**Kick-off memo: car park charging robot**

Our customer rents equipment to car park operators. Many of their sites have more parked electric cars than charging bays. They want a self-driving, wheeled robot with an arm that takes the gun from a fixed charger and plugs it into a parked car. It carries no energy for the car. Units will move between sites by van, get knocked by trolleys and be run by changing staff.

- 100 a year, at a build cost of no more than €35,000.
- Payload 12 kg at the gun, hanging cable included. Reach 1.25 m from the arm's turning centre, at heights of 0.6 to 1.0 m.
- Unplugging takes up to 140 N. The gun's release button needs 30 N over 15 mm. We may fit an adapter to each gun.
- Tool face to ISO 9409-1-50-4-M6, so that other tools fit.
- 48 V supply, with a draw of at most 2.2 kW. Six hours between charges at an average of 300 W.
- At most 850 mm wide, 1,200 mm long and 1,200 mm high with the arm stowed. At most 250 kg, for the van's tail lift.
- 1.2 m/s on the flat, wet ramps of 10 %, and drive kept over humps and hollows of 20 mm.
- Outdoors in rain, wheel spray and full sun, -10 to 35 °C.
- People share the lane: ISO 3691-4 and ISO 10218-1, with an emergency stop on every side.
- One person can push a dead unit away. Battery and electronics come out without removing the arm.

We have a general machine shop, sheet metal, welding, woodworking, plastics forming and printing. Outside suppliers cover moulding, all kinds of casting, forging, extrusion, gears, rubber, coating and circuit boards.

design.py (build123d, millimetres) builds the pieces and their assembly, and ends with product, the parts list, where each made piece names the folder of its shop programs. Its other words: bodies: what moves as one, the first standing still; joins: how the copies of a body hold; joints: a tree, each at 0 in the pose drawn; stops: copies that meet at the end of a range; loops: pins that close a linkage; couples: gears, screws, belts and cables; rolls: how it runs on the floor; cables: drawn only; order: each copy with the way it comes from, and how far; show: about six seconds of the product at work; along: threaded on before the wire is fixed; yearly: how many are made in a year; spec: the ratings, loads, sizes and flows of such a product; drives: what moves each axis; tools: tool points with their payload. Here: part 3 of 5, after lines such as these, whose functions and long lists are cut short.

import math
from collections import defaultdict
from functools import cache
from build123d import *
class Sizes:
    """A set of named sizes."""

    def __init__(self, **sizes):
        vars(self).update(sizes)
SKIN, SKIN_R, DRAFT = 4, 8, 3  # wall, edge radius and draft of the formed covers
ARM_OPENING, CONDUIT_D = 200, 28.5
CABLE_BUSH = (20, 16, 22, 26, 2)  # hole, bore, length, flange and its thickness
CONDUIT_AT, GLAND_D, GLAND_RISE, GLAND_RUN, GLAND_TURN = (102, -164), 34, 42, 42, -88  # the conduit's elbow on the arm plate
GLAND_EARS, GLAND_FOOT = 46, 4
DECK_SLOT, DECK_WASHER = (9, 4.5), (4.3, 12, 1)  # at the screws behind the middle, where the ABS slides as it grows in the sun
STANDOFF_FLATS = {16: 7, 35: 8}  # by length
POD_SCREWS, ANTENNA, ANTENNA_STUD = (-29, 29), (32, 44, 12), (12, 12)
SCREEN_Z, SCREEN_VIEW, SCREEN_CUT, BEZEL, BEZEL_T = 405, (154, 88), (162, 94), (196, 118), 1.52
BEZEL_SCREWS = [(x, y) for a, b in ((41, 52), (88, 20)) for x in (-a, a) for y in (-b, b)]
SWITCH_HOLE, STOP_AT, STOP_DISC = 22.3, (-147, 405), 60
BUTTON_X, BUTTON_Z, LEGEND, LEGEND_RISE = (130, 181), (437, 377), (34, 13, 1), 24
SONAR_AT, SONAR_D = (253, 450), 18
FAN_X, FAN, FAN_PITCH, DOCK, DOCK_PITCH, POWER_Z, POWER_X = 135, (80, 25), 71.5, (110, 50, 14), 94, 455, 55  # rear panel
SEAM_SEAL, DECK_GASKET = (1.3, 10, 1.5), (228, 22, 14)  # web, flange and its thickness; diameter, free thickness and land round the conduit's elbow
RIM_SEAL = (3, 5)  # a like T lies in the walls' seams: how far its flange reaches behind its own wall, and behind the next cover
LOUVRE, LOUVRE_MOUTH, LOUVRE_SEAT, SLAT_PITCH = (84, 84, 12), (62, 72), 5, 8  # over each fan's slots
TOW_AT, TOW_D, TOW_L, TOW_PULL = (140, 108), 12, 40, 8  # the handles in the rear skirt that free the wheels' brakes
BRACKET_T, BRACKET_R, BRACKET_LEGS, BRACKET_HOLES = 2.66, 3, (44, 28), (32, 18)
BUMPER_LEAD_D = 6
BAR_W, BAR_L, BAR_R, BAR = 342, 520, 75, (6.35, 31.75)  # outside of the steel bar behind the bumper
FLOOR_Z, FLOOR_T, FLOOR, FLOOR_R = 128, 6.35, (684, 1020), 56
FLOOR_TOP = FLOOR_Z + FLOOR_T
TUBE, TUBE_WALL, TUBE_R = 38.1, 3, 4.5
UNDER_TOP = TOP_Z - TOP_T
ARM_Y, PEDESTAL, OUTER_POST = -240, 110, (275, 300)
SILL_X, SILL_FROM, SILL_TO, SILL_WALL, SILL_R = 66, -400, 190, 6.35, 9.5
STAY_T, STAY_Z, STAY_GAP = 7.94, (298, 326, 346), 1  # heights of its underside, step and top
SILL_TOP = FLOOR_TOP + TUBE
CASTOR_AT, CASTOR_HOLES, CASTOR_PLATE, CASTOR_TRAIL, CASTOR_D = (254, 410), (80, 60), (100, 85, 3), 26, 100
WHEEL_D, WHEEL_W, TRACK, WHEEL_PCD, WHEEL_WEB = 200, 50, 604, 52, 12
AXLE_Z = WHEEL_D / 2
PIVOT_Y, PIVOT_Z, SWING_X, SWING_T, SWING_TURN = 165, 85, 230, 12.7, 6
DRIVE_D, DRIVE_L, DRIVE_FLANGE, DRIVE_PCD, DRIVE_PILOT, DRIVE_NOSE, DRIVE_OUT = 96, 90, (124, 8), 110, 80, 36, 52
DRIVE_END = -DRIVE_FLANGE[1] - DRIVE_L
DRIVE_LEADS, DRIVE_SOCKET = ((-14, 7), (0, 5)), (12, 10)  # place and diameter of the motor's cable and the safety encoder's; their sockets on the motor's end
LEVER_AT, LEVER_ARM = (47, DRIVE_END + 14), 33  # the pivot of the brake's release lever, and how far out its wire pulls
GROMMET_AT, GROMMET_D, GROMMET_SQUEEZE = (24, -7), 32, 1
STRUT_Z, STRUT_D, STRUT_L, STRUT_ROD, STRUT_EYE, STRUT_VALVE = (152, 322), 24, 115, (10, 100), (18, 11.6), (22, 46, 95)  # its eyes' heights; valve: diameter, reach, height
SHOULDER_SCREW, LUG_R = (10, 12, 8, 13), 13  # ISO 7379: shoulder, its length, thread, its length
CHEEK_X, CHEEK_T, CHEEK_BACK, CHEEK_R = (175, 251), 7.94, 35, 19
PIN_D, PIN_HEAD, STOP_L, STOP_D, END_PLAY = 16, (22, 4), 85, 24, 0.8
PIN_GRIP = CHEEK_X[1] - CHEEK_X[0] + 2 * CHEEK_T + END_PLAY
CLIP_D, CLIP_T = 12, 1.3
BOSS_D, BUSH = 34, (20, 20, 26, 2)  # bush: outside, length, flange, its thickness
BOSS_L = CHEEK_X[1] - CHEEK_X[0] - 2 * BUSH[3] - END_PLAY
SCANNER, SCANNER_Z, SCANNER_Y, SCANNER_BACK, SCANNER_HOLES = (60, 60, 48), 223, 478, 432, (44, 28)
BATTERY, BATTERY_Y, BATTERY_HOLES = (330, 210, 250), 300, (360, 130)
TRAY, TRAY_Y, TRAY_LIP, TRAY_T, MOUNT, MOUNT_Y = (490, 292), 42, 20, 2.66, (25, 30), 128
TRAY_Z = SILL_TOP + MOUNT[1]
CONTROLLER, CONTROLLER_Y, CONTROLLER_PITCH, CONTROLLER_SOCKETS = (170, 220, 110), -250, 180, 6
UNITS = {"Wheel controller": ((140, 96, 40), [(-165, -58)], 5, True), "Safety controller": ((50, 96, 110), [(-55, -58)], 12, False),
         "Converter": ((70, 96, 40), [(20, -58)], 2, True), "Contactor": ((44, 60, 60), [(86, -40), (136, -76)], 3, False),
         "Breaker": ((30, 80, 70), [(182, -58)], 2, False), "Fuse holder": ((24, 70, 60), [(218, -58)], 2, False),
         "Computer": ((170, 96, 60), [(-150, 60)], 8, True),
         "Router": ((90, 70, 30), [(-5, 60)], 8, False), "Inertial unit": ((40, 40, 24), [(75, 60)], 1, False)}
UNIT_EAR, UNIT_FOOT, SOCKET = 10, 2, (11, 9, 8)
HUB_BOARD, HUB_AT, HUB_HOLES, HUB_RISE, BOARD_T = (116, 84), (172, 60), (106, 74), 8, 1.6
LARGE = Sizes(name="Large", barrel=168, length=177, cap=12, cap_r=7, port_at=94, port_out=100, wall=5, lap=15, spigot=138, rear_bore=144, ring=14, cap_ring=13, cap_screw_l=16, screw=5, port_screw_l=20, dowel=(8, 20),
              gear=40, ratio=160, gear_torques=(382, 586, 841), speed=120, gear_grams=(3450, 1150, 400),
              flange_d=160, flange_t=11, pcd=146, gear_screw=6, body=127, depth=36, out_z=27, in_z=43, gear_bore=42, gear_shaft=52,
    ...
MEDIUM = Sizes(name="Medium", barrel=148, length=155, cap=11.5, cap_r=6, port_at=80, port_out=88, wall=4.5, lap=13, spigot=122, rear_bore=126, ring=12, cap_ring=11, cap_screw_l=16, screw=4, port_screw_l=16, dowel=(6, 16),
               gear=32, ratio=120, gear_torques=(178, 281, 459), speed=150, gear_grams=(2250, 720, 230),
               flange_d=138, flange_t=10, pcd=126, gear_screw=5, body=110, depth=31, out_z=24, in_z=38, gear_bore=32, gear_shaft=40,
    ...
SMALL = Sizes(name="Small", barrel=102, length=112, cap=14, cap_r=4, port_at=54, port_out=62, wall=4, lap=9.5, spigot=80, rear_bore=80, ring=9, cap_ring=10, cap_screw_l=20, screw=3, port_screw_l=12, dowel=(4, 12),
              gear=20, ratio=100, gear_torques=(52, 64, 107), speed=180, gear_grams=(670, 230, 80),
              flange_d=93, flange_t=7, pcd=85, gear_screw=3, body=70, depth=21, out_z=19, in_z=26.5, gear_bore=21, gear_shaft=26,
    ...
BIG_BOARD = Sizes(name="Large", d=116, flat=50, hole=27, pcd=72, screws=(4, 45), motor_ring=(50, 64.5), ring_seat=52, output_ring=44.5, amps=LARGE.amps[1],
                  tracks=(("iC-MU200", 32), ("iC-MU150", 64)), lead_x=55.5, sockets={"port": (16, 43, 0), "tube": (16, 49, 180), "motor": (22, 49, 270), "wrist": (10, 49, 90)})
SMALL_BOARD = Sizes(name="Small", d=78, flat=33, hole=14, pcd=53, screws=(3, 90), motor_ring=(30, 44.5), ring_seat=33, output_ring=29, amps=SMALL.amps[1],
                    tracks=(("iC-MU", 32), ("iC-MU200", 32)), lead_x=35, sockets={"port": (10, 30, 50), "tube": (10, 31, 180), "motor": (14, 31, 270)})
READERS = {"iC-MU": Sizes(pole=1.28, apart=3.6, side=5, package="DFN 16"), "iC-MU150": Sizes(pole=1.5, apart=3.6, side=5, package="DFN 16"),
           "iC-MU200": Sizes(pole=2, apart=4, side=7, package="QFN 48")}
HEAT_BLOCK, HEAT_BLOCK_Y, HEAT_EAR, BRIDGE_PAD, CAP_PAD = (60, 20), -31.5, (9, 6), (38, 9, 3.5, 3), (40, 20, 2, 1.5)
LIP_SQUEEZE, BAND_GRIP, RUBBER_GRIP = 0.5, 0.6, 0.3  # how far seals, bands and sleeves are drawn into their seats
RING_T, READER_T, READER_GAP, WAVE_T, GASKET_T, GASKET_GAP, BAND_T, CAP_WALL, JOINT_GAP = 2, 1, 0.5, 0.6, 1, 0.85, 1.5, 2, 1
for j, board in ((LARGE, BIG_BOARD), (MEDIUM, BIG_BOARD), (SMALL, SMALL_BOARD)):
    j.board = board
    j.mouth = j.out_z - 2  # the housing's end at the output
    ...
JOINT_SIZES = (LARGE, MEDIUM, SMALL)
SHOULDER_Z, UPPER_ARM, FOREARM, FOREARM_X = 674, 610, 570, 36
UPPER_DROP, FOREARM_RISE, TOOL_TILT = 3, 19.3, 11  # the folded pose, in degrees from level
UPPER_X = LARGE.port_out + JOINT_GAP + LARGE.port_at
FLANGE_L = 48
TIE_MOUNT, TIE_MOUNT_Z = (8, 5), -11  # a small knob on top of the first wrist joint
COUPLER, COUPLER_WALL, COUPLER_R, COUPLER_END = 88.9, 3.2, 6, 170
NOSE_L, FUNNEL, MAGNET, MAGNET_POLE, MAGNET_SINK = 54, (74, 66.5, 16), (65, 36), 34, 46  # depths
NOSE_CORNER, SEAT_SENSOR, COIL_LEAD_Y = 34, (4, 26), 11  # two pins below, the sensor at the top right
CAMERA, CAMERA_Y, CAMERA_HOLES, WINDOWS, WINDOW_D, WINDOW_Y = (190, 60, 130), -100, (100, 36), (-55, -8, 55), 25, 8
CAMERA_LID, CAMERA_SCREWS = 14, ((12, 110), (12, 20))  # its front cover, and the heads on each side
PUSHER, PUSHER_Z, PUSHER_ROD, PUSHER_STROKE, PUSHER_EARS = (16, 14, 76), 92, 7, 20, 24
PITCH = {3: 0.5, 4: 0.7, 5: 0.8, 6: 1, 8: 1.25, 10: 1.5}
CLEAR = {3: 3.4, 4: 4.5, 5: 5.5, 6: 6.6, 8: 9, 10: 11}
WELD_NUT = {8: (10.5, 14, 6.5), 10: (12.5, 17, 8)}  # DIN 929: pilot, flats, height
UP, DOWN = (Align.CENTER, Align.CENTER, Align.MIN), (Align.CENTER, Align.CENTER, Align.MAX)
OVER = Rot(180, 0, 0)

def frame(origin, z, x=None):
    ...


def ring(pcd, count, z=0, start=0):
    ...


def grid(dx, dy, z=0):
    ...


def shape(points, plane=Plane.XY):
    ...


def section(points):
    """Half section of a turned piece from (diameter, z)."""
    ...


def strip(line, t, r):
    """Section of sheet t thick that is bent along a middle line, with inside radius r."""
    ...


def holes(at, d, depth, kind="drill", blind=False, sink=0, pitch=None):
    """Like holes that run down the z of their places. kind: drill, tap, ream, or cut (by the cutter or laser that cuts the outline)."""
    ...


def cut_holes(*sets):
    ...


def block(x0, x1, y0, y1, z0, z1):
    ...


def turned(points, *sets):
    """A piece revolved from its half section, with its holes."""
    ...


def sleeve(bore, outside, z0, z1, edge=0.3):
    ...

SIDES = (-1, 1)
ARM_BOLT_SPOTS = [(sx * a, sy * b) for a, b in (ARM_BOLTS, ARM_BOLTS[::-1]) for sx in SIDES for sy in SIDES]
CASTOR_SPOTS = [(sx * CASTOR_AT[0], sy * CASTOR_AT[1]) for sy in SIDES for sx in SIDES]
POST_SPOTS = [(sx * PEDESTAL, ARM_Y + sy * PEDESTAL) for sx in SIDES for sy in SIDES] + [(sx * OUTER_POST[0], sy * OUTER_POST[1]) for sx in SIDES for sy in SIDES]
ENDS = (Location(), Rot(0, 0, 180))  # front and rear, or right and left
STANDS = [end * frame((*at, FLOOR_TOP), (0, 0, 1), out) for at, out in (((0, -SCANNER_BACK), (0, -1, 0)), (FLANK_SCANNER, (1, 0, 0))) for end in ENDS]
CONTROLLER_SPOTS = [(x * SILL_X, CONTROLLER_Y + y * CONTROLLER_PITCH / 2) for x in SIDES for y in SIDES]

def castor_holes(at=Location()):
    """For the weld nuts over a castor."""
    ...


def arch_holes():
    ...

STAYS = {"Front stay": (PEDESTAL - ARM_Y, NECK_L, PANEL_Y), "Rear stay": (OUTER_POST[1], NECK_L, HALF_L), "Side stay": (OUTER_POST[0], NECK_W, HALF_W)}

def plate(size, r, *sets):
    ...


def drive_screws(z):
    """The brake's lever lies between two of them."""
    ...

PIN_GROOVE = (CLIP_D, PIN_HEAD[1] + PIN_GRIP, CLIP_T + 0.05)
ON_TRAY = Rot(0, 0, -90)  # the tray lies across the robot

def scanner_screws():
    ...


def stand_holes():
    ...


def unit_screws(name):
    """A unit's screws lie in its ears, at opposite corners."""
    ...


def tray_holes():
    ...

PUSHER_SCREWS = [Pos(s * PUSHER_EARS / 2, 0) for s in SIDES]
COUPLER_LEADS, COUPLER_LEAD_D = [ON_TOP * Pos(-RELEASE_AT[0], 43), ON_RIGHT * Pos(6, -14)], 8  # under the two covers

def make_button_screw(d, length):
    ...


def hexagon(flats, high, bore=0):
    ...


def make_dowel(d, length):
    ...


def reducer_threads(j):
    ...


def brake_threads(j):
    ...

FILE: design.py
# ================================================================ Bought units of the base
@cache
def make_castor_plate():
    with BuildPart() as piece:
        add(plate(CASTOR_PLATE, 7.5, holes(grid(*CASTOR_HOLES, CASTOR_PLATE[2]), CLEAR[8], CASTOR_PLATE[2])).moved(Pos(0, 0, -CASTOR_PLATE[2])))
        revolve(section([(0, -3), (46, -3), (59, -7.5), (12, -7.5), (12, -15.7), (18, -15.7), (12, -18.7), (0, -18.7)]), Axis.Z)  # upper race and king pin
    return piece.part


CASTOR_AXLE = frame((0, CASTOR_TRAIL, CASTOR_D / 2 - FLOOR_Z), (1, 0, 0))

@cache
def make_castor_fork():
    top, axle = -13, CASTOR_D / 2 - FLOOR_Z
    with BuildPart() as fork:
        extrude(strip([(-23.25, axle - 14), (-23.25, top - 1.25), (23.25, top - 1.25), (23.25, axle - 14)], 2.5, 3.75), 60, both=True)
        extrude(shape([(-32, top), (-32, top - 10), (CASTOR_TRAIL - 8, axle - 13, 12), (CASTOR_TRAIL + 16, axle - 13, 12), (32, top - 10), (32, top)], Plane.YZ),
                30, both=True, mode=Mode.INTERSECT)
        revolve(section([(12.2, top), (64, top), (59, top + 5), (12.2, top + 5)]), Axis.Z)  # lower race
        Cylinder(6.1, 40, mode=Mode.SUBTRACT)
        with Locations(CASTOR_AXLE):
            Cylinder(5, 62)
        add([hexagon(16, 6.5).moved(CASTOR_AXLE * turn * Pos(0, 0, 24.5)) for turn in (Location(), OVER)])
    return fork.part


@cache
def make_castor_wheel():
    half = [(10.2, 21.8), (22, 21.8), (22, 6), (66, 6), (66, 15), (76, 16), (CASTOR_D, 16, 5)]
    return turned(half + [(p[0], -p[1], *p[2:]) for p in half[::-1]])


@cache
def make_drive_case():
    """Servo, brake and planetary gear; z = 0 is the flange's seat, and the wheel is at +z."""
    flange, t = DRIVE_FLANGE
    with BuildPart() as case:
        revolve(section([(0, -t - DRIVE_L), (DRIVE_D - 10, -t - DRIVE_L, 4), (DRIVE_D - 10, -t - 62), (DRIVE_D, -t - 60), (DRIVE_D, -t), (flange, -t, -1), (flange, 0, -0.5),
                         (DRIVE_PILOT, 0), (DRIVE_PILOT, DRIVE_NOSE, -1), (50.4, DRIVE_NOSE), (50.4, 10), (0, 10)]), Axis.Z)
        cut_holes(holes(drive_screws(0), CLEAR[6], t))
        with Locations(*[(x, 0, DRIVE_END) for x, _ in DRIVE_LEADS]):  # sockets
            Cylinder(DRIVE_SOCKET[0] / 2, DRIVE_SOCKET[1], align=DOWN)
        add(block(30, LEVER_AT[0] + LEVER_ARM + 8, -8, 8, DRIVE_END - 4, DRIVE_END))  # the release cable's sheath stops on this bracket
        cut_holes(holes([Pos(LEVER_AT[0] + LEVER_ARM, 0, DRIVE_END)], 3, 4))
        with Locations(LEVER_PIVOT):
            Cylinder(2, 12)
            with Locations((-2, 0, -5), (-2, 0, 5)):
                Box(12, 8, 3)
    return case.part


LEVER_PIVOT = frame((LEVER_AT[0], 0, LEVER_AT[1]), (0, 1, 0), (1, 0, 0))


@cache
def make_brake_lever():
    with BuildPart() as lever:
        with BuildSketch():
            with Locations((LEVER_ARM / 2, 0)):
                SlotCenterToCenter(LEVER_ARM, 7)
            Circle(2.05, mode=Mode.SUBTRACT)
        extrude(amount=3.3, both=True)
    return lever.part


@cache
def make_tow_guide():
    return turned([(2, -TOW_L), (TOW_D, -TOW_L, -0.5), (TOW_D, 0), (18, 0), (18, 3, -0.5), (6.1, 3), (6.1, 5 - TOW_L), (2, 5 - TOW_L)])


@cache
def make_tow_handle():
    with BuildPart() as handle:
        revolve(section([(0, 5 - TOW_L), (6, 5 - TOW_L), (6, 20), (0, 20)]), Axis.Z)
        add(plate((44, 10, 7), 4).moved(Pos(0, 0, 17)))
    return handle.part


@cache
def make_floor_grommet():
    d = GROMMET_D + 2 * GROMMET_SQUEEZE
    return turned([(0, -FLOOR_T - 2), (d, -FLOOR_T - 2, -1), (d, 0), (GROMMET_D + 6, 0), (GROMMET_D + 6, 2), (0, 2)],
                  *[holes([Pos(0, y - GROMMET_AT[1], 2)], lead_d, FLOOR_T + 4) for y, lead_d in DRIVE_LEADS])


def strut_eye():
    return turned(sleeve(SHOULDER_SCREW[0] + 0.03, STRUT_EYE[0], -STRUT_EYE[1] / 2, STRUT_EYE[1] / 2)).moved(Rot(0, 90, 0))


@cache
def make_strut():
    """It stands on its lower eye."""
    (rod, _), (valve, reach, high) = STRUT_ROD, STRUT_VALVE
    with BuildPart() as strut:
        add(strut_eye())
        revolve(section([(0, 7), (rod, 7), (rod, 17), (STRUT_D, 17, -2), (STRUT_D, STRUT_L, -1), (0, STRUT_L)]), Axis.Z)
        with Locations(frame((0, 0, high), (0, -1, 0))):
            Cylinder(valve / 2, reach, align=UP)
        cut_holes(holes([Pos(0, 0, STRUT_L)], rod + 0.1, 75, blind=True))
    return strut.part


@cache
def make_strut_rod():
    """It hangs from its upper eye."""
    d, long = STRUT_ROD
    return strut_eye() + turned([(0, -long), (d, -long, -0.5), (d, -7), (0, -7)])


def drive_threads():
    return holes(ring(WHEEL_PCD, 6, DRIVE_OUT), 6, 11, blind=True)


@cache
def make_drive_output():
    return turned([(0, 10.3), (50, 10.3), (50, DRIVE_NOSE + 0.5), (70, DRIVE_NOSE + 0.5), (70, DRIVE_OUT), (32, DRIVE_OUT), (32, DRIVE_OUT + 6, -1), (0, DRIVE_OUT + 6)], drive_threads())


@cache
def make_wheel_hub():
    rim, inner = WHEEL_D - 30, SWING_X + DRIVE_OUT - TRACK / 2
    half = WHEEL_W / 2
    return turned([(32.1, inner, -0.5), (rim - 14, inner, 4), (rim - 14, -half), (rim, -half), (rim, half), (rim - 14, half), (rim - 14, inner + WHEEL_WEB, 4), (32.1, inner + WHEEL_WEB)],
                  holes(ring(WHEEL_PCD, 6, inner + WHEEL_WEB), CLEAR[6], WHEEL_WEB))


@cache
def make_tyre():
    return turned([(WHEEL_D - 30, -WHEEL_W / 2), (WHEEL_D, -WHEEL_W / 2, 5), (WHEEL_D, WHEEL_W / 2, 5), (WHEEL_D - 30, WHEEL_W / 2)])


@cache
def make_stop_sleeve():
    return turned(sleeve(PIN_D + 0.1, STOP_D, END_PLAY / 2, CHEEK_X[1] - CHEEK_X[0] - END_PLAY / 2, 0.5))


@cache
def make_rubber_mount():
    return turned([(0, -12), (6, -12, -0.5), (6, 0), (MOUNT[0], 0), (MOUNT[0], MOUNT[1]), (6, MOUNT[1]), (6, MOUNT[1] - 8), (0, MOUNT[1] - 8)])


def socket_places(size, count):
    """Sockets stand in a row, or several, on a unit's top."""
    w, l, h = size
    across = max(1, min(count, int(w // 14)))
    return [Pos((k % across - (across - 1) / 2) * 14, l / 2 - 10 - k // across * 14, h) for k in range(count)]


def cased_unit(size, ears, ear_holes, count, fins=False):
    w, l, h = size
    with BuildPart() as unit:
        add(plate((*ears, UNIT_FOOT), 3))
        with BuildSketch():
            RectangleRounded(w, l, 3)
        extrude(amount=h)
        if fins:
            with Locations((0, -18, h)), GridLocations(8, 0, int(w // 8) - 1, 1):
                Box(4, l - 36, 16, mode=Mode.SUBTRACT)
        with Locations(*socket_places(size, count)):
            Box(*SOCKET, align=UP)
        cut_holes(ear_holes)
    return unit.part


@cache
def make_unit(name):
    size, _, count, fins = UNITS[name]
    return cased_unit(size, (size[0], size[1] + 2 * UNIT_EAR), holes(unit_screws(name), CLEAR[4], UNIT_FOOT), count, fins)


@cache
def make_battery():
    with BuildPart() as pack:
        add(cased_unit(BATTERY, (BATTERY_HOLES[0] + 20, BATTERY_HOLES[1] + 20), holes(grid(*BATTERY_HOLES, UNIT_FOOT), CLEAR[6], UNIT_FOOT), 4))
        with Locations(*[(s * BATTERY[0] / 2, 0, BATTERY[2] - 45) for s in SIDES]):  # grips
            Box(44, 110, 32, mode=Mode.SUBTRACT)
    return pack.part


def controller_threads():
    return holes([at * OVER for at in grid(2 * SILL_X, CONTROLLER_PITCH)], 6, 13, blind=True)


@cache
def make_arm_controller():
    return cased_unit(CONTROLLER, CONTROLLER[:2], controller_threads(), CONTROLLER_SOCKETS, True)


def scanner_threads():
    return holes([Pos(BRACKET_T, 0, FLOOR_TOP - SCANNER_Z) * at for at in scanner_screws()], 4, 8, blind=True)


@cache
def make_scanner():
    """Its back is on x = 0, and it looks toward +x."""
    w, l, h = SCANNER
    middle = SCANNER_Y - SCANNER_BACK
    with BuildPart() as scanner:
        extrude(shape([(0, -w / 2), (middle + l / 2, -w / 2, 6), (middle + l / 2, w / 2, 6), (0, w / 2)]), h)
        fillet(scanner.faces().sort_by(Axis.Z)[-1].edges().filter_by(lambda e: (e @ 0.5).X > 1), 5)
        add(turned([(0, h), (48, h), (40, h + 36, 3), (0, h + 36)]).moved(Pos(middle, 0)))
        cut_holes(scanner_threads())
    return scanner.part


@cache
def make_scanner_face():
    return plate((35, 22, 0.6), 1.5)


def screen_threads():
    return holes([Pos(x, y) for x, y in BEZEL_SCREWS], 3, 5, blind=True)


@cache
def make_screen_case():
    """Its flange lies behind the panel, on z = 0."""
    with BuildPart() as case:
        add(plate((BEZEL[0] - 6, BEZEL[1] - 6, 6), 3).moved(Pos(0, 0, -6)))
        Box(SCREEN_VIEW[0] + 12, SCREEN_VIEW[1] + 6, 30, align=DOWN)
        cut_holes(screen_threads())
    return case.part


@cache
def make_screen_glass():
    return plate((SCREEN_CUT[0] - 2, SCREEN_CUT[1] - 2, SKIN), 4)


@cache
def make_switch_body(collar):
    """The front part of a 22 mm control, on the panel's face."""
    return turned([(0, -16), (22, -16, -0.5), (22, 0), (29.5, 0), (29.5, collar, -1.5), (22.8, collar), (22.8, 4), (0, 4)])


@cache
def make_ring_nut(d):
    with BuildPart() as nut:
        revolve(section(sleeve(d, d + 6, -5, 0, 0)), Axis.Z)
        with PolarLocations(d / 2 + 3, 12):
            Cylinder(1, 12, mode=Mode.SUBTRACT)
    return nut.part


@cache
def make_contact_block():
    with BuildPart() as contacts:
        with Locations((0, 0, -16)):
            Box(29, 34, 8, align=DOWN)
            Box(20, 38, 31, align=DOWN)
        with Locations((0, 0, -47)), GridLocations(10, 28, 2, 2):
            Cylinder(3.2, 6, mode=Mode.SUBTRACT)  # terminal screws
    return contacts.part


@cache
def make_button():
    return turned([(0, 4), (22.5, 4), (22.5, 11.5, 0.8), (0, 11.5)])


@cache
def make_stop_head():
    return turned([(0, 4), (22.5, 4), (22.5, 20), (40, 20, 1.5), (40, 38, 9), (0, 38)])


@cache
def make_stop_disc():
    return turned(sleeve(SWITCH_HOLE, STOP_DISC, 0, 1, 0))


@cache
def make_key():
    with BuildPart() as key:
        add(make_button())
        with BuildSketch(Plane.YZ):
            with Locations((0, 18)):
                Rectangle(8, 14)
            with Locations((0, 31)):
                RectangleRounded(22, 18, 7)
        extrude(amount=1, both=True)
    return key.part


@cache
def make_legend_plate():
    return plate(LEGEND, 1)


@cache
def make_sonar():
    return turned([(0, -36), (SONAR_D, -36, -0.5), (SONAR_D, 0), (25, 0), (25, 2.5, 1.5), (15, 2.5), (15, 2), (0, 2)])


@cache
def make_sounder():
    return turned([(0, -40), (22, -40, -0.5), (22, 0), (29.5, 0), (29.5, 8, -1.5), (6, 8), (6, 5), (0, 5)])


@cache
def make_fan():
    side, deep = FAN
    with BuildPart() as fan:
        add(plate((side, side, deep), 4, holes(grid(FAN_PITCH, FAN_PITCH, deep), CLEAR[4], deep), holes([Pos(0, 0, deep)], side - 4, deep)))
        Cylinder(16, deep - 2, align=UP)
        with Locations((0, 0, deep - 4)), PolarLocations(side / 4, 4, 45):
            Box(side / 2, 3, 3)
        with Locations((0, 0, 10)), PolarLocations(25, 7):
            Box(22, 18, 1, rotation=(40, 0, 0))
    return fan.part


@cache
def make_louvre():
    """Its slats overlap, and fall outward."""
    (wide, high), deep = LOUVRE_MOUTH, LOUVRE[2]
    with BuildPart() as louvre:
        add(plate(LOUVRE, 4, holes(grid(FAN_PITCH, FAN_PITCH, deep), 8.2, deep - LOUVRE_SEAT, blind=True), holes(grid(FAN_PITCH, FAN_PITCH, deep), CLEAR[4], deep)))
        Box(wide, high, 3 * deep, mode=Mode.SUBTRACT)
        with Locations((0, 0, deep - 4)), GridLocations(0, SLAT_PITCH, 1, high // SLAT_PITCH):
            Box(wide + 1, 1, 11, rotation=(50, 0, 0))
    return louvre.part


def dock_threads():
    return holes([Pos(s * DOCK_PITCH / 2, 0) * OVER for s in SIDES], 4, 8, blind=True)


DOCK_PADS = [Pos(s * 24, 0, DOCK[2] - 5) for s in SIDES]


@cache
def make_dock_block():
    return plate(DOCK, 5, dock_threads()) - [make_dock_pad().moved(at) for at in DOCK_PADS]


@cache
def make_dock_pad():
    """Its collar is moulded into the block."""
    return plate((32, 36, 8), 3) + plate((36, 40, 2), 3)


@cache
def make_conduit_elbow():
    ears = Rot(0, 0, -GLAND_TURN)
    with BuildPart() as elbow:
        revolve(section([(0, 0), (GLAND_D, 0), (GLAND_D, GLAND_RISE + 17.5, 16), (0, GLAND_RISE + 17.5)]), Axis.Z)
        add(plate((GLAND_EARS + 12, 12, GLAND_FOOT), 5, holes([Pos(s * GLAND_EARS / 2, 0, GLAND_FOOT) for s in SIDES], CLEAR[4], GLAND_FOOT)).moved(ears))
        with Locations(frame((0, 0, GLAND_RISE), (1, 0, 0))):
            Cylinder(CONDUIT_D / 2 + 2, GLAND_RUN + 8, align=UP)
            Cylinder(9, GLAND_RUN, align=UP, mode=Mode.SUBTRACT)
            with Locations((0, 0, GLAND_RUN)):
                Cylinder(CONDUIT_D / 2 + 0.1, 10, align=UP, mode=Mode.SUBTRACT)
        cut_holes(holes([Pos(0, 0, GLAND_RISE)], 18, GLAND_RISE))
    return elbow.part


@cache
def make_cable_bush():
    d, bore, length, flange, t = CABLE_BUSH
    return turned([(bore, -length, 0.8), (d + RUBBER_GRIP, -length, -0.5), (d + RUBBER_GRIP, 0), (flange, 0), (flange, t), (bore, t, 1)])


@cache
def make_lead_sleeve(j):
    """It lines the hole through which the motor's lead leaves the casing."""
    return turned(sleeve(j.lead_d + 0.4, j.lead_d + 2 + RUBBER_GRIP, j.casing_end - j.coil_floor, 0, 0))


@cache
def make_coupler_sleeve():
    return turned(sleeve(COUPLER_LEAD_D - 1.6, COUPLER_LEAD_D + RUBBER_GRIP, -COUPLER_WALL, 0, 0))


@cache
def make_bumper_sleeve():
    return turned(sleeve(BUMPER_LEAD_D - 1.6, BUMPER_LEAD_D + RUBBER_GRIP, -BAR[0], 0, 0))


@cache
def make_tie_mount():
    d, high = TIE_MOUNT
    with BuildPart() as mount:
        revolve(section([(0, -1), (d, -1), (d, high, 2), (0, high)]), Axis.Z)
        with Locations((0, 0, -SMALL.barrel / 2)):
            Cylinder(SMALL.barrel / 2, 2 * d, rotation=(0, 90, 0), mode=Mode.SUBTRACT)
        with Locations((0, 0, high / 2)):
            Box(3, 2 * d, 1.4, mode=Mode.SUBTRACT)  # for the tie
    return mount.part


@cache
def make_antenna():
    with BuildPart() as antenna:
        add(plate(ANTENNA, 6))
        Cylinder(ANTENNA_STUD[0] / 2, ANTENNA_STUD[1], align=DOWN)
    return antenna.part


# ================================================================ Bought units of the tool
def camera_threads():
    return holes([at * OVER for at in grid(*CAMERA_HOLES)], 5, 9, blind=True)


@cache
def make_camera():
    with BuildPart() as camera:
        add(plate(CAMERA, 6))
        fillet(camera.faces().sort_by(Axis.Z)[-1].edges(), 2)
        with BuildSketch(Plane.XY.offset(CAMERA[2] - CAMERA_LID)):  # the front cover's seam
            Rectangle(CAMERA[0] + 2, CAMERA[1] + 2)
            RectangleRounded(CAMERA[0] - 1.6, CAMERA[1] - 1.6, 5, mode=Mode.SUBTRACT)
        extrude(amount=0.8, mode=Mode.SUBTRACT)
        add([make_button_screw(4, 4).moved(frame((s * CAMERA[0] / 2, y, z), (s, 0, 0))) for s in SIDES for y, z in CAMERA_SCREWS])
        cut_holes(camera_threads(), holes([Pos(x, WINDOW_Y, CAMERA[2]) for x in WINDOWS], WINDOW_D, 5, blind=True))
    return camera.part


@cache
def make_camera_window():
    return turned([(0, 0), (WINDOW_D, 0), (WINDOW_D, 4), (WINDOW_D - 5, 4), (12, 1.5), (7, 3, 6), (0, 3)])


def magnet_threads():
    return holes([OVER], 5, 9, blind=True)


@cache
def make_magnet():
    d, long = MAGNET
    return turned([(0, 0), (d, 0, -0.5), (d, long, -1), (MAGNET_POLE, long), (MAGNET_POLE, long / 2), (0, long / 2)], magnet_threads())


@cache
def make_magnet_pole():
    return turned([(0, MAGNET[1] / 2), (MAGNET_POLE, MAGNET[1] / 2), (MAGNET_POLE, MAGNET[1], -1), (0, MAGNET[1])])


@cache
def make_seat_sensor():
    return make_dowel(*SEAT_SENSOR)


@cache
def make_pusher_case():
    w, h, l = PUSHER
    with BuildPart() as case:
        Box(w, l, h, align=UP)
        add(plate((PUSHER_EARS + 8, 10, UNIT_FOOT), 2, holes([Pos(0, 0, UNIT_FOOT) * at for at in PUSHER_SCREWS], CLEAR[3], UNIT_FOOT)))
        cut_holes(holes([frame((0, -l / 2, h / 2), (0, -1, 0))], PUSHER_ROD + 0.2, 40, blind=True))
    return case.part


@cache
def make_pusher_rod():
    """From its inner end to the rubber tip that presses the gun's release button."""
    long = COUPLER_END - PUSHER_Z - PUSHER[2] / 2 + 38
    return turned([(0, 0), (PUSHER_ROD, 0), (PUSHER_ROD, long - 8), (12, long - 8), (12, long, 2), (0, long)])


@cache
def make_terminal_strip():
    with BuildPart() as strip_:
        Box(12, 26, 11, align=UP)
        with Locations((0, 0, 11)), GridLocations(0, 5, 1, 5):
            Cylinder(1.6, 4, mode=Mode.SUBTRACT)
    return strip_.part


@cache
def make_tool_socket():
    return turned([(0, -9), (8, -9, -0.5), (8, 0), (11, 0), (11, 3), (8, 3), (8, 10), (0, 10)])


# ================================================================ Parts list
PIECES, PLACES, BODIES, JOINS, JOINTS, LOOPS, COUPLES, DRIVES, STOPS = {}, defaultdict(list), defaultdict(list, base=[]), [], [], [], [], [], []
IVORY, PAINT, GREY = "#f2dc80 plastic", "#f2dc80 paint", "dark grey paint"
STEEL, SHEET, ALLOY, CAST = "mild steel S235", "galvanised steel DX51D", "aluminium 6061-T6", "aluminium A356"  # the castings are heat treated to T6 before machining


def made(material, finish, *names, **more):
    for name in names:
        PIECES[name] = {"folder": name.lower().replace(" ", "_"), "material": material, "finish": finish, **more}


def bought(what, *parts, **more):
    """The parts of one unit: name, material, finish, grams and, if it has any, its threads."""
    for name, material, finish, grams, *threads in parts:
        PIECES[name] = {"bought": what, "material": material, "finish": finish, "grams": grams, **({"threads": threads[0]} if threads else {}), **more}


def thread(male, d, pitch, z0, z1, at=Location()):
    return [{"male": male, "d": d, "pitch": pitch, "from": xyz((at * Pos(0, 0, z0)).position), "to": xyz((at * Pos(0, 0, z1)).position)}]


def tapped(h):
    return [t for at in h.at for t in thread(False, h.d, h.pitch, 0, -h.depth, at)]


def poles(chip, pairs):
    return f"absolute, {pairs} and {pairs - 1} pole pairs, master poles {READERS[chip].pole} wide"


def xyz(v):
    return [round(c, 4) + 0 for c in v]


made("ABS", IVORY, "Left deck", "Right deck", "Front shell", "Rear shell", "Side panel", "Skirt end", "Skirt side")
made("ASA", IVORY, "Antenna pod", "Release cover", "Junction box", "Upper arm clamp", "Forearm clamp")
made("ASA", "black plastic", "Conduit holder", "Wear pad")
made("resin", "#e6fff0 plastic", "Light lens")
made("aluminium 5052-H32", PAINT, "Screen bezel")
made(SHEET, "zinc steel", "Cover bracket", "Scanner stand", "Tray")
made(STEEL, GREY, "Floor plate", "Top plate", "Post", "Sill", "Outrigger", *STAYS, "Cheek", "Hanger", "Bumper bar", "Swing arm", "Pivot boss", "Castor pad")
made(STEEL, "zinc steel", "Arm plate")
made("stainless steel 303", "stainless steel", "Pivot pin")
made("foam", "black rubber", "Deck gasket")
made("FR4", "green", "Interface board", "Large drive board", "Small drive board")
made(ALLOY, "aluminium", "Foot", "Tool flange")
made(ALLOY, PAINT, "Upper arm tube", "Forearm tube", "Coupler tube")
made(ALLOY, "#77705f paint", "Tool plate")
made(ALLOY, "#121212 paint", "Coupler nose")
made(CAST, PAINT, "Elbow")
made("PETG", "#b9b6aa plastic", "Foot band", folder="large_band", flexible=True)
for j in JOINT_SIZES:
    n = j.name
    made(CAST, PAINT, f"{n} housing")
    made(ALLOY, PAINT, f"{n} cap", f"{n} socket")
    made(ALLOY, "aluminium", f"{n} motor casing", f"{n} encoder hub", f"{n} cable tube", f"{n} output flange")
    made("alloy steel 42CrMo4", "blackened steel", f"{n} rotor shaft")
    made("silicone", "#e6d68e rubber", f"{n} gasket")
    made("PETG", IVORY, f"{n} band", flexible=True)
    bought(f"strain wave reducer, high-torque hollow unit {j.gear}, {j.ratio} to 1, with crossed roller bearing; nominal {{}}, mean up to {{}}, peak {{}} N m".format(*j.gear_torques),
           (f"{n} reducer housing", "alloy steel", "grey steel", j.gear_grams[0]),
           (f"{n} reducer output", "bearing steel", "bright steel", j.gear_grams[1], tapped(reducer_threads(j).output)),
           (f"{n} reducer input", "alloy steel", "bright steel", j.gear_grams[2], tapped(reducer_threads(j).input)))
    bought(f"frameless torque motor {j.stator} x {j.stack}, bore {j.rotor_bore}, {j.torque} N m, wound for {j.rpm} rpm at 48 V, {j.kt} N m an A, with a thermistor in the winding",
           (f"{n} stator", "laminated silicon steel", "steel", j.motor_grams[0]), (f"{n} winding", "copper, potted", "copper", j.motor_grams[1] / 2),
           (f"{n} rotor", "steel ring with neodymium magnets", "nickel", j.motor_grams[2]))
    bought(f"spring-applied hollow-shaft servo brake {j.brake_torque} N m, 48 V 8 W, {j.brake[0]} x {j.brake[1]}, friction plate bored {j.brake_bore}",
           (f"{n} brake", STEEL, "zinc steel", j.brake_grams[0], tapped(brake_threads(j))), (f"{n} brake disc", "steel hub with linings", "black", j.brake_grams[1]))
    for use, size in (("rotor", j.bearing), ("tube", j.tube_bearing)):
        grams = round((size[1] ** 2 - size[0] ** 2) * size[2] * 0.0022, 1)
        bought("thin section ball bearing {} x {} x {}, shielded".format(*size), *[(f"{n} {use} bearing {part}", "bearing steel", "bright steel", grams) for part in ("inner", "outer")])
    bought(f"wave washer for a {j.bearing[1]} mm bearing", (f"{n} wave washer", "spring steel", "blackened steel", round(j.bearing[1] / 45, 1)))
    bought(f"silicone sleeving {j.lead_d + 2} x 0.8, cut to length", (f"{n} lead sleeve", "silicone", "black rubber", 0.1))
    bought(f"axial lip seal {j.seal_bore:.0f} x {j.seal_d} x 4", (f"{n} lip seal", "rubber NBR", "black rubber", round(j.seal_d / 15)))
    bought("pull dowel with a tapped end, DIN 7979 D {} x {}".format(*j.dowel), (f"{n} port dowel", "hardened steel", "bright steel", round(j.dowel[0] ** 2 * j.dowel[1] * 0.0055, 1)))
    bought(f"magnetic encoder ring {j.board.output_ring}, bore {j.tube_bearing[0]}, {poles(*j.board.tracks[0])}", (f"{n} output encoder ring", "steel with magnetic track", "black", j.board.output_ring // 4))
made("ABS", IVORY, "Rear skirt end")
made("ABS", "black plastic", "Wheel arch")
made("ASA", IVORY, "Stop well")
made(STEEL, GREY, "Strut lug")
made("silicone", "#e6d68e rubber", "Screen gasket")
made(ALLOY, "aluminium", "Heat block")
for b in (BIG_BOARD, SMALL_BOARD):
    bought(f"magnetic encoder ring {b.motor_ring[1]}, bore {b.motor_ring[0]}, {poles(*b.tracks[1])}", (f"{b.name} motor encoder ring", "steel with magnetic track", "black", b.motor_ring[1] // 4))
for chip, size in READERS.items():
    bought(f"off-axis magnetic encoder chip {chip} for one ring with master and nonius track, poles {size.pole} wide, 5 V, SPI, {size.package}", (f"Encoder reader {chip[3:]}", "epoxy", "black plastic", 0.1))
bought("MOSFET BSC026N08NS5, 80 V, 2.6 milliohm, 5 x 6", ("Bridge transistor", "epoxy", "black plastic", 0.1))
for name, pad in (("Bridge pad", BRIDGE_PAD), ("Cap pad", CAP_PAD)):
    bought("thermal gap pad {} x {} x {}, very soft, 6 W/mK, insulating, tacky on one side".format(*pad), (name, "silicone", "#8fa3b8 rubber", 4))
for ways in (10, 14, 16, 22):
    bought(f"Micro-Fit 3.0 connector, {ways} ways of 8.5 A: upright socket and keyed, latching plug",
           (f"Board socket {ways}", "pa66 and brass", "black plastic", ways / 5), (f"Board plug {ways}", "pa66 and bronze", "black plastic", ways / 5))
for length in (BRIDGE_PAD[3], HUB_RISE, 14, 15):
    bought(f"spacer 3.2 x 6 x {length}", (f"Spacer {length}", "aluminium", "aluminium", round(length / 16, 1)))
for length, flats in STANDOFF_FLATS.items():
    bought(f"hexagon standoff M4 x {length}, {flats} across flats, male and female", (f"Standoff {length}", "steel", "zinc steel", length / 3, thread(True, 4, 0.7, 0, -6) + thread(False, 4, 0.7, length, length - 9)))
bought("large washer ISO 7093, {} x {} x {}".format(*DECK_WASHER), ("Deck washer", "pa66", IVORY, 0.1))
for d, (_, _, high) in WELD_NUT.items():
    bought(f"hexagon weld nut DIN 929 M{d}", (f"Weld nut M{d}", STEEL, GREY, high + d / 5, thread(False, d, PITCH[d], high, -1)))
bought(f"vehicle castor, swivelling, short trail {CASTOR_TRAIL}, wheel 100 x 32, height 128, 150 kg",
       ("Castor plate", "zinc steel", "zinc steel", 295), ("Castor fork", "zinc steel", "zinc steel", 304), ("Castor wheel", "polyurethane on nylon", "grey", 198))
bought("wheel drive, IP65: brushless servo motor 48 V 400 W with planetary gearbox 20 to 1, encoder, second safety encoder, and holding brake with a monitored release lever",
       ("Wheel drive", "aluminium and steel", "black paint", 4600), ("Wheel drive output", "alloy steel", "bright steel", 900, tapped(drive_threads())),
       ("Wheel brake lever", "stainless steel", "stainless steel", 13))
bought(f"Bowden control with a T handle that locks by a quarter turn, M{TOW_D} panel guide",
       ("Tow guide", "stainless steel", "stainless steel", 32, thread(True, TOW_D, 1, -0.5, -TOW_L)), ("Tow handle", "stainless steel and pa6", "black plastic", 15),
       ("Tow nut", "stainless steel", "stainless steel", 5, thread(False, TOW_D, 1, 0, -5)))
bought("hydraulic locking strut, stroke 60, no spring force; its own brake valve holds 3 kN both ways without current, opens with 24 V 8 W and has a position switch",
       ("Lock strut", "steel", "black paint", 420), ("Lock strut rod", "stainless steel", "chrome", 75))
bought("shoulder screw ISO 7379 {} x {}, M{}".format(*SHOULDER_SCREW),
       ("Shoulder screw", "stainless steel", "stainless steel", 22, thread(True, SHOULDER_SCREW[2], 1.25, -SHOULDER_SCREW[1], -SHOULDER_SCREW[1] - SHOULDER_SCREW[3])))
bought(f"slit sealing grommet for two cables, for a {GROMMET_D} mm hole", ("Floor grommet", "rubber EPDM", "black rubber", 10))
bought(f"rain louvre with filter mat, IP54, holes on {FAN_PITCH}", ("Louvre", "ASA", "light grey plastic", 35))
for name, grams in (("End rim seal", 17), ("Side rim seal", 16), ("Upright seal", 4)):
    bought(f"T sealing profile {sum(RIM_SEAL)} x 5, cut to length as the {name.lower()}", (name, "rubber EPDM", "#8a7a3c rubber", grams))
bought("drive wheel 200 x 50, polyurethane on an aluminium hub, 6 holes on 52", ("Wheel hub", "aluminium", "aluminium", 1050), ("Tyre", "polyurethane", "#d9661f rubber", 520))
bought("flanged bronze bush 16 x 20 x 20", ("Bush", "sintered bronze", "bronze", 18))
bought("polyurethane buffer sleeve 16 x 24", ("Stop sleeve", "polyurethane", "#d9661f rubber", 22))
bought("rubber buffer mount 25 x 30 M6, stud and tapped hole", ("Rubber mount", "steel plates on natural rubber", "black rubber", 35, thread(True, 6, 1, 0, -12) + thread(False, 6, 1, MOUNT[1], MOUNT[1] - 8)))
bought("pressure-sensitive safety edge 36 x 25, two channels, cut to length", ("Bumper edge", "rubber EPDM", "black rubber", 900))
for name, grams in (("Front", 5), ("Rear", 17)):
    bought(f"T sealing profile {SEAM_SEAL[1]} x 5.5, cut to length for the {name.lower()}", (f"{name} seam seal", "rubber EPDM", "#8a7a3c rubber", grams))
bought("battery pack, lithium iron phosphate 48 V 50 Ah, in a steel case with protection board, thermistors, main fuse, key input, and a fused charging inlet behind a diode",
       ("Battery", "steel", "#2d4a78 paint", 28000))
bought("arm motion controller 48 V with brake chopper, CAN, outlet limited and fused at 36 A, a brake release input that feeds it with 2 A, and two safety lines wired straight through", ("Arm controller", "aluminium", "black paint", 3200, tapped(controller_threads())))
for name, what, finish, grams in (("Wheel controller", "two-channel servo controller 48 V 2 x 20 A with safe torque off and safe brake outputs", "black paint", 700),
                                  ("Safety controller", "safety controller 24 V, two channels, with monitored reset, speed monitor for two encoders and a 48 V relay output", "#e3c01c plastic", 400),
                                  ("Converter", "DC converter 48 V to 24 V 300 W", "aluminium", 480), ("Contactor", "DC contactor 48 V 100 A, coil 24 V", "black plastic", 350),
                                  ("Breaker", "DC circuit breaker 63 A, one pole", "light grey plastic", 180), ("Fuse holder", "fuse holder with a 10 A fuse, 80 V DC", "light grey plastic", 60),
                                  ("Computer", "fanless industrial computer 24 V 60 W", "dark grey paint", 1600),
                                  ("Router", "wireless router with five Ethernet ports, 24 V 6 W", "#2d4a78 paint", 220), ("Inertial unit", "inertial sensor 5 V", "#c0281e paint", 60)):
    bought(what, (name, "aluminium and plastics", finish, grams))
bought("safety laser scanner 270 degrees, 24 V 4 W, two safe outputs, scan data by Ethernet", ("Scanner", "aluminium and polycarbonate", "black plastic", 250, tapped(scanner_threads())), ("Scanner face", "polycarbonate", "grey plastic", 1))
bought("touch screen 7 inch, open frame, 5 V 4 W by USB", ("Screen", "steel", "zinc steel", 520, tapped(screen_threads())), ("Screen glass", "glass", "#c4f4f0 plastic", 110))
BARREL, NUT = thread(True, 22, 1.5, -0.5, -16), thread(False, 22, 1.5, 0, -5)
CONTROLS = {"Stop": ("red mushroom stop button for a 22 mm hole, latching, two opening contacts", "#e3b81c plastic", "red plastic"),
            "Start": ("industrial push button 22 mm, momentary, flush, 1 NO, green", "#39473c plastic", "#2f6b45 plastic"),
            "Reset": ("industrial push button 22 mm, momentary, flush, 1 NO, yellow", "#6b6240 plastic", "#e3c01c plastic"),
            "Halt": ("industrial push button 22 mm, momentary, flush, 1 NC, red", "#9c4a30 plastic", "#c0392b plastic"),
            "Mode": ("lockable mode selector for a 22 mm hole, one closing contact", "black plastic", "#3a3a3c plastic"),
            "Power": ("lockable on and off selector for a 22 mm hole, one closing contact", "black plastic", "#3a3a3c plastic"),
            "Brake release": ("lockable selector for a 22 mm hole, with spring return, two closing contacts", "black plastic", "#2d4a78 plastic")}
for name, (what, collar, head) in CONTROLS.items():
    bought(what, (f"{name} switch", "pa6", collar, 13, BARREL), (f"{name} button", "pa6", head, 8), (f"{name} nut", "pa6", "grey plastic", 3, NUT), (f"{name} contacts", "pa6", "grey plastic", 24))
bought("emergency stop disc 60 mm", ("Stop disc", "PVC", "#f0c814 plastic", 3))
bought("blank legend plate {} x {}, self-adhesive".format(*LEGEND), ("Legend plate", "PVC", "black plastic", 1))
bought("ultrasonic sensor M18, 24 V", ("Sonar", "pbt", "black plastic", 25, thread(True, SONAR_D, 1, -0.5, -36)), ("Sonar nut", "pbt", "black plastic", 2, thread(False, SONAR_D, 1, 0, -5)))
bought("panel sounder 22 mm, 24 V", ("Sounder", "pa6", "black plastic", 22, BARREL), ("Sounder nut", "pa6", "grey plastic", 3, NUT))
bought("axial fan 80 x 80 x 25, 24 V 2 W", ("Fan", "pbt", "black plastic", 80))
bought("charging contact block, two poles, 60 A", ("Dock block", "pa6", "black plastic", 95, tapped(dock_threads())),
       *[(f"Dock {pole} pad", "copper", "nickel", 85) for pole in ("plus", "minus")])
bought("flexible LED tape 24 V 2 W, green and white, polyurethane coated", ("Light tape", "polyurethane", "#b8ffd0 plastic", 6))
bought(f"conduit fitting, 90 degree flange elbow with locking clip, for {CONDUIT_D} mm conduit", ("Conduit elbow", "pa6", "black plastic", 45))

bought("flanged cable bush {} x {} x {}".format(*CABLE_BUSH), ("Cable bush", "rubber EPDM", "black rubber", 4))
for name, d in (("Coupler sleeve", COUPLER_LEAD_D), ("Bumper sleeve", BUMPER_LEAD_D)):
    bought(f"silicone sleeving {d} x 0.8, cut to length", (name, "silicone", "black rubber", 0.1))
bought("self-adhesive cable tie mount {} x {}".format(*TIE_MOUNT), ("Tie mount", "pa6", IVORY, 0.2))
bought("puck antenna 2.4 and 5 GHz, on an M12 stud", ("Antenna", "ABS", "black plastic", 25, thread(True, ANTENNA_STUD[0], 1, -0.5, -ANTENNA_STUD[1])),
       ("Antenna nut", "pa6", "black plastic", 1, thread(False, ANTENNA_STUD[0], 1, 0, -5)))
bought("structured-light 3D camera 24 V 10 W, 400 to 800 mm", ("Camera", "aluminium", "#77705f paint", 1300, tapped(camera_threads())), ("Camera window", "glass", "#0c0c10 plastic", 4))
# The steel keeper with its cone belongs to the charger's gun. While 140 N draws the gun from a car, the magnet still holds it against a tilt of 29 N m.
bought("permanent holding magnet {} x {}, 850 N, released by 24 V 13 W".format(*MAGNET),
       ("Magnet", "soft iron", "#121212 paint", 750, tapped(magnet_threads())), ("Magnet pole", "soft iron", "nickel", 125))
bought("inductive sensor 4 mm, 24 V", ("Seat sensor", "stainless steel and pbt", "black plastic", 3))
bought(f"micro linear actuator 24 V, stroke {PUSHER_STROKE}, 40 N, with limit switches, built-in driver and one control input", ("Pusher", "pa6", "black plastic", 45), ("Pusher rod", "stainless steel", "#2b2b2b plastic", 18))
bought("terminal strip, 5 ways, self-adhesive foot", ("Terminal strip", "pa6", "grey plastic", 6))
bought("panel socket M8 x 1, 4 poles, with CAN terminator", ("Tool socket", "brass", "nickel", 8, thread(True, 8, 1, 0, -9)))
STANDARDS = {"Cap screw": "ISO4762", "Countersunk screw": "ISO10642", "Button screw": "ISO7380", "Set screw": "ISO4026", "Lock nut": "ISO10511", "Dowel": "ISO2338", "Clip": "DIN6799",
             "Tapping screw": "TAPPING", "Clinch nut": "CLINCH"}
STAINLESS_KINDS = ("Countersunk screw", "Button screw", "Tapping screw", "Dowel")  # those that face the weather; the others are zinc coated


# ================================================================ Where the pieces go, in the order of assembly
def way_of(at, local=(0, 0, 1)):
    return (at * Pos(*local)).position - at.position


def place(name, body, *places):
    """Adds copies of a piece to a body and gives their names."""
    kind, _, size = name.rpartition(" ")
    if kind in STANDARDS:
        PIECES[name] = {"bought": f"{STANDARDS[kind]} {size}", "finish": "stainless steel" if kind in STAINLESS_KINDS else "zinc steel"}
    names = [f"{name}-{len(PLACES[name]) + k + 1}" for k in range(len(places))]
    PLACES[name] += places
    BODIES[body] += names
    return names


def put(steps, copies, way, travel):
    steps.append({"put": list(copies), "from": xyz(Vector(way).normalized()), "travel": travel})
    return copies


def fit(steps, name, body, at, way, travel, to=None, by=None):
    """One copy that comes from a direction, and may be joined to another."""
    copy, = put(steps, place(name, body, at), way, travel)
    if to:
        JOINS.append([copy, to, by])
    return copy


def fasten(steps, name, body, places, travel=None):
    """Screws, nuts and pins go in along their own axes; those that lie alike share a step."""
    # Machine screws that have no lock nut are bought with a locking patch on their thread
    alike = defaultdict(list)
    copies = place(name, body, *places)
    for copy, at in zip(copies, places):
        alike[tuple(round(c, 4) for c in way_of(at))].append(copy)
    for way, batch in alike.items():
        put(steps, batch, way, travel or float(name.rpartition("x")[2]) + 3)
    return copies


def clinch(steps, sheet, d, places):
    JOINS.extend([nut, sheet, "press"] for nut in fasten(steps, f"Clinch nut M{d}", "base", places, 4))


def weld_nuts(steps, sheet, body, d, places):
    JOINS.extend([nut, sheet, "weld"] for nut in fasten(steps, f"Weld nut M{d}", body, places, 4))


def put_group(steps, name, inner, way, travel):
    steps.append({"group": name, "steps": inner})
    put(steps, [f"@{name}"], way, travel)


def hinge(name, on, moves, at, axis, **more):
    JOINTS.append({"name": name, "type": "hinge", "on": on, "moves": moves, "at": xyz(at), "axis": xyz(axis), **more})


ORDER, X, Y, Z = [], Vector(1, 0, 0), Vector(0, 1, 0), Vector(0, 0, 1)


def upright(side, x, t):
    """A plate along the robot, on the swing arm's pivot."""
    return frame((x if side > 0 else -x - t, PIVOT_Y, PIVOT_Z), X, Y)


def outward(side, x, y=0, z=AXLE_Z):
    return frame((side * x, y, z), X * side, Y * side)


def drive_place(side):
    """The brake's lever points to the rear on both sides."""
    return frame((side * SWING_X, 0, AXLE_Z), X * side, Y)


def strut_place(side, z):
    return Pos(side * (OUTER_POST[0] + (STAY_T + SHOULDER_SCREW[1]) / 2), CASTOR_AT[1], z)


def build_frame(steps):
    """The nuts are projection welded; all other welds are MIG fillets."""
    floor = fit(steps, "Floor plate", "base", Pos(0, 0, FLOOR_Z), Z, 10)
    for x, y in CASTOR_SPOTS[:2]:
        weld_nuts(steps, floor, "base", 8, castor_holes(Pos(x, y, FLOOR_Z)).at)
    posts = {(x, y): fit(steps, "Post", "base", Pos(x, y, FLOOR_TOP), Z, 20, floor, "weld") for x, y in POST_SPOTS}
    for s in SIDES:
        for x in (CHEEK_X[0] - CHEEK_T, CHEEK_X[1]):
            fit(steps, "Cheek", "base", upright(s, x, CHEEK_T), -Z, 20, floor, "weld")
        sill = fit(steps, "Sill", "base", frame((s * SILL_X, SILL_TO, FLOOR_TOP + TUBE / 2), -Y, X), Z, 20, floor, "weld")
        front, rear = [fit(steps, "Outrigger", "base", frame((s * (SILL_X + TUBE / 2), y, FLOOR_TOP + TUBE / 2), X * s, Y), Z, 45, floor, "weld") for y in (-OUTER_POST[1], PIVOT_Y)]
        JOINS.extend(([front, sill, "weld"], [rear, sill, "weld"], [front, posts[s * OUTER_POST[0], -OUTER_POST[1]], "weld"]))
    for s in SIDES:
        front, rear = [(s * OUTER_POST[0], end * OUTER_POST[1]) for end in SIDES]
        for name, post, out in (("Front stay", (s * PEDESTAL, ARM_Y - PEDESTAL), -Y), ("Rear stay", rear, Y), ("Side stay", front, X * s), ("Side stay", rear, X * s)):
            fit(steps, name, "base", frame(Vector(post) + out * TUBE / 2, out.cross(Z), out) * Pos(0, 0, -STAY_T / 2), out, 20, posts[post], "weld")
    inner = []
    top = fit(inner, "Top plate", "base", Pos(0, 0, UNDER_TOP), Z, 20)
    weld_nuts(inner, top, "base", 10, [Pos(x, y + ARM_Y, UNDER_TOP) * OVER for x, y in ARM_BOLT_SPOTS])
    put_group(steps, "top plate", inner, Z, 20)
    JOINS.extend([post, top, "weld"] for post in posts.values())


def build_castor(steps, k, body):
    at, fork, wheel = Pos(*CASTOR_SPOTS[k - 1], FLOOR_Z), f"castor fork {k}", f"castor wheel {k}"
    put(steps, place("Castor plate", body, at) + place("Castor fork", fork, at) + place("Castor wheel", wheel, at * CASTOR_AXLE), -Z, 20)
    fasten(steps, "Cap screw M8x20", body, [at * p * OVER for p in grid(*CASTOR_HOLES, -CASTOR_PLATE[2])])
    hinge(f"castor swivel {k}", body, fork, at.position, Z)
    hinge(f"castor roll {k}", fork, wheel, (at * CASTOR_AXLE).position, X)
    WHEELS.append([f"castor roll {k}", f"Castor wheel-{k}"])


def build_drive(steps, s, side, castor):
    swing, wheel, out, inner, nuts = f"{side} swing arm", f"{side} wheel", X * s, [], []
    axle, rim, over_castor = drive_place(s), outward(s, TRACK / 2), Pos(*CASTOR_SPOTS[castor - 1], FLOOR_Z)
    on_pivot = outward(s, CHEEK_X[0] + BUSH[3] + END_PLAY / 2, PIVOT_Y, PIVOT_Z)
    hinge(f"{side} suspension", "base", swing, (s * SWING_X, PIVOT_Y, PIVOT_Z), X, range=[-SWING_TURN, SWING_TURN])
    hinge(wheel, swing, wheel, rim.position, X)
    arm = fit(inner, "Swing arm", swing, upright(s, SWING_X, SWING_T), Z, 10)
    boss = fit(inner, "Pivot boss", swing, on_pivot, -out, 25, arm, "weld")
    pad = fit(nuts, "Castor pad", swing, over_castor, Z, 10, arm, "weld")
    weld_nuts(nuts, pad, swing, 8, castor_holes(over_castor).at)
    fit(nuts, "Strut lug", swing, outward(s, OUTER_POST[0] - STAY_T / 2, CASTOR_AT[1], STRUT_Z[0]), Z, 10, pad, "weld")
    put_group(inner, f"{side} castor pad", nuts, -Z, 15)
    fit(inner, "Bush", swing, on_pivot, -out, 25, boss, "press")
    fit(inner, "Bush", swing, on_pivot * Pos(0, 0, BOSS_L) * OVER, out, 25, boss, "press")
    build_castor(inner, castor, swing)
    lever = f"{side} brake lever"
    by = put(inner, place("Wheel drive", swing, axle) + place("Wheel drive output", wheel, axle) + place("Wheel brake lever", lever, axle * LEVER_PIVOT), -out, DRIVE_OUT + 12)[:2]
    hinge(lever, swing, lever, (axle * LEVER_PIVOT).position, way_of(axle * LEVER_PIVOT), range=[0, math.ceil(math.degrees(TOW_PULL / LEVER_ARM))])
    fasten(inner, "Cap screw M6x20", swing, [axle * p * OVER for p in drive_screws(-DRIVE_FLANGE[1])])
    _, tyre = put(inner, place("Wheel hub", wheel, rim) + place("Tyre", wheel, rim), out, 30)
    fasten(inner, "Cap screw M6x20", wheel, [axle * p for p in ring(WHEEL_PCD, 6, DRIVE_OUT + WHEEL_WEB)])
    stop = fit(inner, "Stop sleeve", "base", outward(s, CHEEK_X[0], PIVOT_Y + STOP_L, PIVOT_Z), -out, 40)
    put_group(steps, swing, inner, -Z, 130)
    for y in (PIVOT_Y, PIVOT_Y + STOP_L):
        pin = outward(s, CHEEK_X[0] - CHEEK_T - PIN_HEAD[1], y, PIVOT_Z)
        fit(steps, "Pivot pin", "base", pin, -out, PIN_GRIP + 8)
        clip = pin * Pos(0, 0, PIN_GROOVE[1] + 0.025) * Rot(0, 0, 90)
        JOINS.append([fit(steps, f"Clip {CLIP_D}", "base", clip, -Z, 22), f"Pivot pin-{len(PLACES['Pivot pin'])}", "snap"])
    STOPS.extend({"joint": f"{side} suspension", "at": end * SWING_TURN, "between": [arm, stop]} for end in SIDES)
    DRIVES.append({"joint": wheel, "by": by, "rated": 22, "peak": 40, "speed": 800, "brake": True})
    WHEELS.append([wheel, tyre])
    build_strut(steps, s, side)
    arch = ENDS[s < 0]
    fit(steps, "Wheel arch", "base", arch, Z, 100)  # its flange is bedded in a sealant that doesn't set
    fasten(steps, "Button screw M4x10", "base", [arch * p for p in arch_holes().at], 100)
    fit(steps, "Floor grommet", "base", Pos(s * GROMMET_AT[0], GROMMET_AT[1], FLOOR_TOP), Z, 12, "Floor plate-1", "press")


def build_strut(steps, s, side):
    """Between the rocker's tail and the rear stay. Its valve is open only while the wheels may turn, with the arm folded."""
    swing, strut, rod, (low, high) = f"{side} swing arm", f"{side} strut", f"{side} strut rod", [strut_place(s, z) for z in STRUT_Z]
    pair = put(steps, place("Lock strut", strut, low) + place("Lock strut rod", rod, high), X * s, 60)
    for body, eye in ((swing, low), ("base", high)):
        fasten(steps, "Shoulder screw", body, [eye * outward(s, SHOULDER_SCREW[1] / 2, 0, 0)], 30)
    hinge(f"{side} strut eye", swing, strut, low.position, X)
    JOINTS.append({"name": f"{side} rocker lock", "type": "slide", "on": strut, "moves": rod, "at": xyz(high.position), "axis": xyz(Z), "range": [-30, 30], "holds_by": pair})
    LOOPS.append({"between": [rod, "base"], "at": xyz(high.position), "axis": xyz(X)})


TRAY_TOP = Pos(0, TRAY_Y, TRAY_Z + TRAY_T)
BATTERY_AT, CONTROLLER_AT, HUB_PLACE = Pos(0, BATTERY_Y, FLOOR_TOP) * ENDS[1], Pos(0, CONTROLLER_Y, SILL_TOP), TRAY_TOP * Pos(*HUB_AT, HUB_RISE)


def build_electrics(steps):
    fit(steps, "Battery", "base", BATTERY_AT, Y, 330)
    fasten(steps, "Cap screw M6x8", "base", [BATTERY_AT * p for p in grid(*BATTERY_HOLES, UNIT_FOOT)])
    fit(steps, "Arm controller", "base", CONTROLLER_AT, -Y, 400)
    fasten(steps, "Cap screw M6x55", "base", [Pos(x, y, FLOOR_Z) * OVER for x, y in CONTROLLER_SPOTS])
    mounts = [Pos(0, TRAY_Y) * p for p in grid(2 * SILL_X, 2 * MOUNT_Y, SILL_TOP)]
    fasten(steps, "Rubber mount", "base", mounts, 70)
    inner, bed = [], Pos(0, TRAY_Y, TRAY_Z) * ON_TRAY.inverse()
    tray = fit(inner, "Tray", "base", bed, Z, 10)
    for d, h in zip((4, 3), tray_holes()[1:]):
        clinch(inner, tray, d, [bed * p * Pos(0, 0, -TRAY_T) * OVER for p in h.at])
    for name, (_, spots, _, _) in UNITS.items():
        for spot in spots:
            fit(inner, name, "base", TRAY_TOP * Pos(*spot), Z, 20)
        fasten(inner, "Cap screw M4x8", "base", [TRAY_TOP * Pos(*spot) * p for spot in spots for p in unit_screws(name)])
    fasten(inner, f"Spacer {HUB_RISE}", "base", [HUB_PLACE * p for p in grid(*HUB_HOLES, -HUB_RISE)], 10)
    fit(inner, "Interface board", "base", HUB_PLACE, Z, 10)
    fasten(inner, "Cap screw M3x16", "base", [HUB_PLACE * p for p in grid(*HUB_HOLES, BOARD_T)])
    steps += [{"group": "tray", "steps": inner}, {"put": ["@tray"], "path": [[0, 0, 35], [620, 0, 0]]}]
    fasten(steps, "Cap screw M6x10", "base", [p * Pos(0, 0, MOUNT[1] + TRAY_T) for p in mounts], 135)
    for stand, name in zip(STANDS, ("front", "rear", "right", "left")):
        inner, scanner = [], stand * Pos(0, 0, SCANNER_Z - FLOOR_TOP)
        face = scanner * frame((SCANNER_Y - SCANNER_BACK + SCANNER[1] / 2, 0, 15), X, Y)
        fit(inner, "Scanner stand", "base", stand, Z, 10)
        put(inner, place("Scanner", "base", scanner) + place("Scanner face", "base", face), way_of(face), 20)
        fasten(inner, "Cap screw M4x10", "base", [stand * p for p in scanner_screws()])
        put_group(steps, f"{name} scanner", inner, way_of(face), 100)
        fasten(steps, "Cap screw M6x8", "base", [stand * p for p in stand_holes()[0].at])


# The arm's frames in the folded pose
UPPER_WAY, FORE_WAY = Y.rotate(Axis.X, -UPPER_DROP), Y.rotate(Axis.X, 180 - FOREARM_RISE)
TOOL_WAY, TOOL_UP = -Y.rotate(Axis.X, -TOOL_TILT), Z.rotate(Axis.X, -TOOL_TILT)
SHOULDER = Vector(0, ARM_Y, SHOULDER_Z)
ELBOW = SHOULDER + X * UPPER_X + UPPER_WAY * UPPER_ARM
WRIST_STEP = SMALL.port_at + JOINT_GAP + SMALL.port_out
WRIST_1 = ELBOW + X * (FOREARM_X - UPPER_X) + FORE_WAY * FOREARM
WRIST_2 = WRIST_1 + X * WRIST_STEP
WRIST_3 = WRIST_2 + TOOL_UP * WRIST_STEP
TOOL = frame(WRIST_3 + TOOL_WAY * (SMALL.port_at + JOINT_GAP + FLANGE_L), TOOL_WAY, X)


def axis_of(name, j, centre, out, port, clock, housing_body, output_body):
    """centre: where the port's axis crosses the joint's; out: toward the output; clock: how the output flange is turned."""
    seat = centre - out * j.port_z
    return Sizes(name=name, j=j, centre=centre, out=out, at=frame(seat, out, port), flange=frame(seat, out, clock), body=housing_body, output=output_body, rotor=f"{name} rotor")


J1 = axis_of("J1", LARGE, SHOULDER, -Z, X, Y, "shoulder", "base")
J2 = axis_of("J2", LARGE, SHOULDER + X * UPPER_X, -X, UPPER_WAY, Z, "upper arm", "shoulder")
J3 = axis_of("J3", MEDIUM, ELBOW, -X, -UPPER_WAY, FORE_WAY, "upper arm", "forearm")
J4 = axis_of("J4", SMALL, WRIST_1, X, -FORE_WAY, TOOL_UP, "forearm", "wrist 1")
J5 = axis_of("J5", SMALL, WRIST_2, TOOL_UP, -X, TOOL_WAY, "wrist 1", "wrist 2")
J6 = axis_of("J6", SMALL, WRIST_3, TOOL_WAY, -TOOL_UP, X, "wrist 2", "tool")
# The joints can turn 360 degrees each way; the conduit and the deck limit them to these ranges, counted from the folded pose.
FOLD = 180 - FOREARM_RISE + UPPER_DROP
for a, on, moves, axis, ends in ((J1, "base", "shoulder", Z, (-175, 175)), (J2, "shoulder", "upper arm", X, (0, 180 + 2 * UPPER_DROP)),
                                 (J3, "upper arm", "forearm", X, (-165 - FOLD, 165 - FOLD)), (J4, "forearm", "wrist 1", X, (-175, 175)),
                                 (J5, "wrist 1", "wrist 2", TOOL_UP, (-175, 175)), (J6, "wrist 2", "tool", TOOL_WAY, (-175, 175))):
    hinge(a.name, on, moves, a.at.position, axis, range=[round(e, 1) for e in ends])
    hinge(a.rotor, a.body, a.rotor, a.at.position, axis * (1 if moves == a.output else -1))


def board_place(a):
    return a.at * Pos(0, 0, a.j.board_z) * OVER
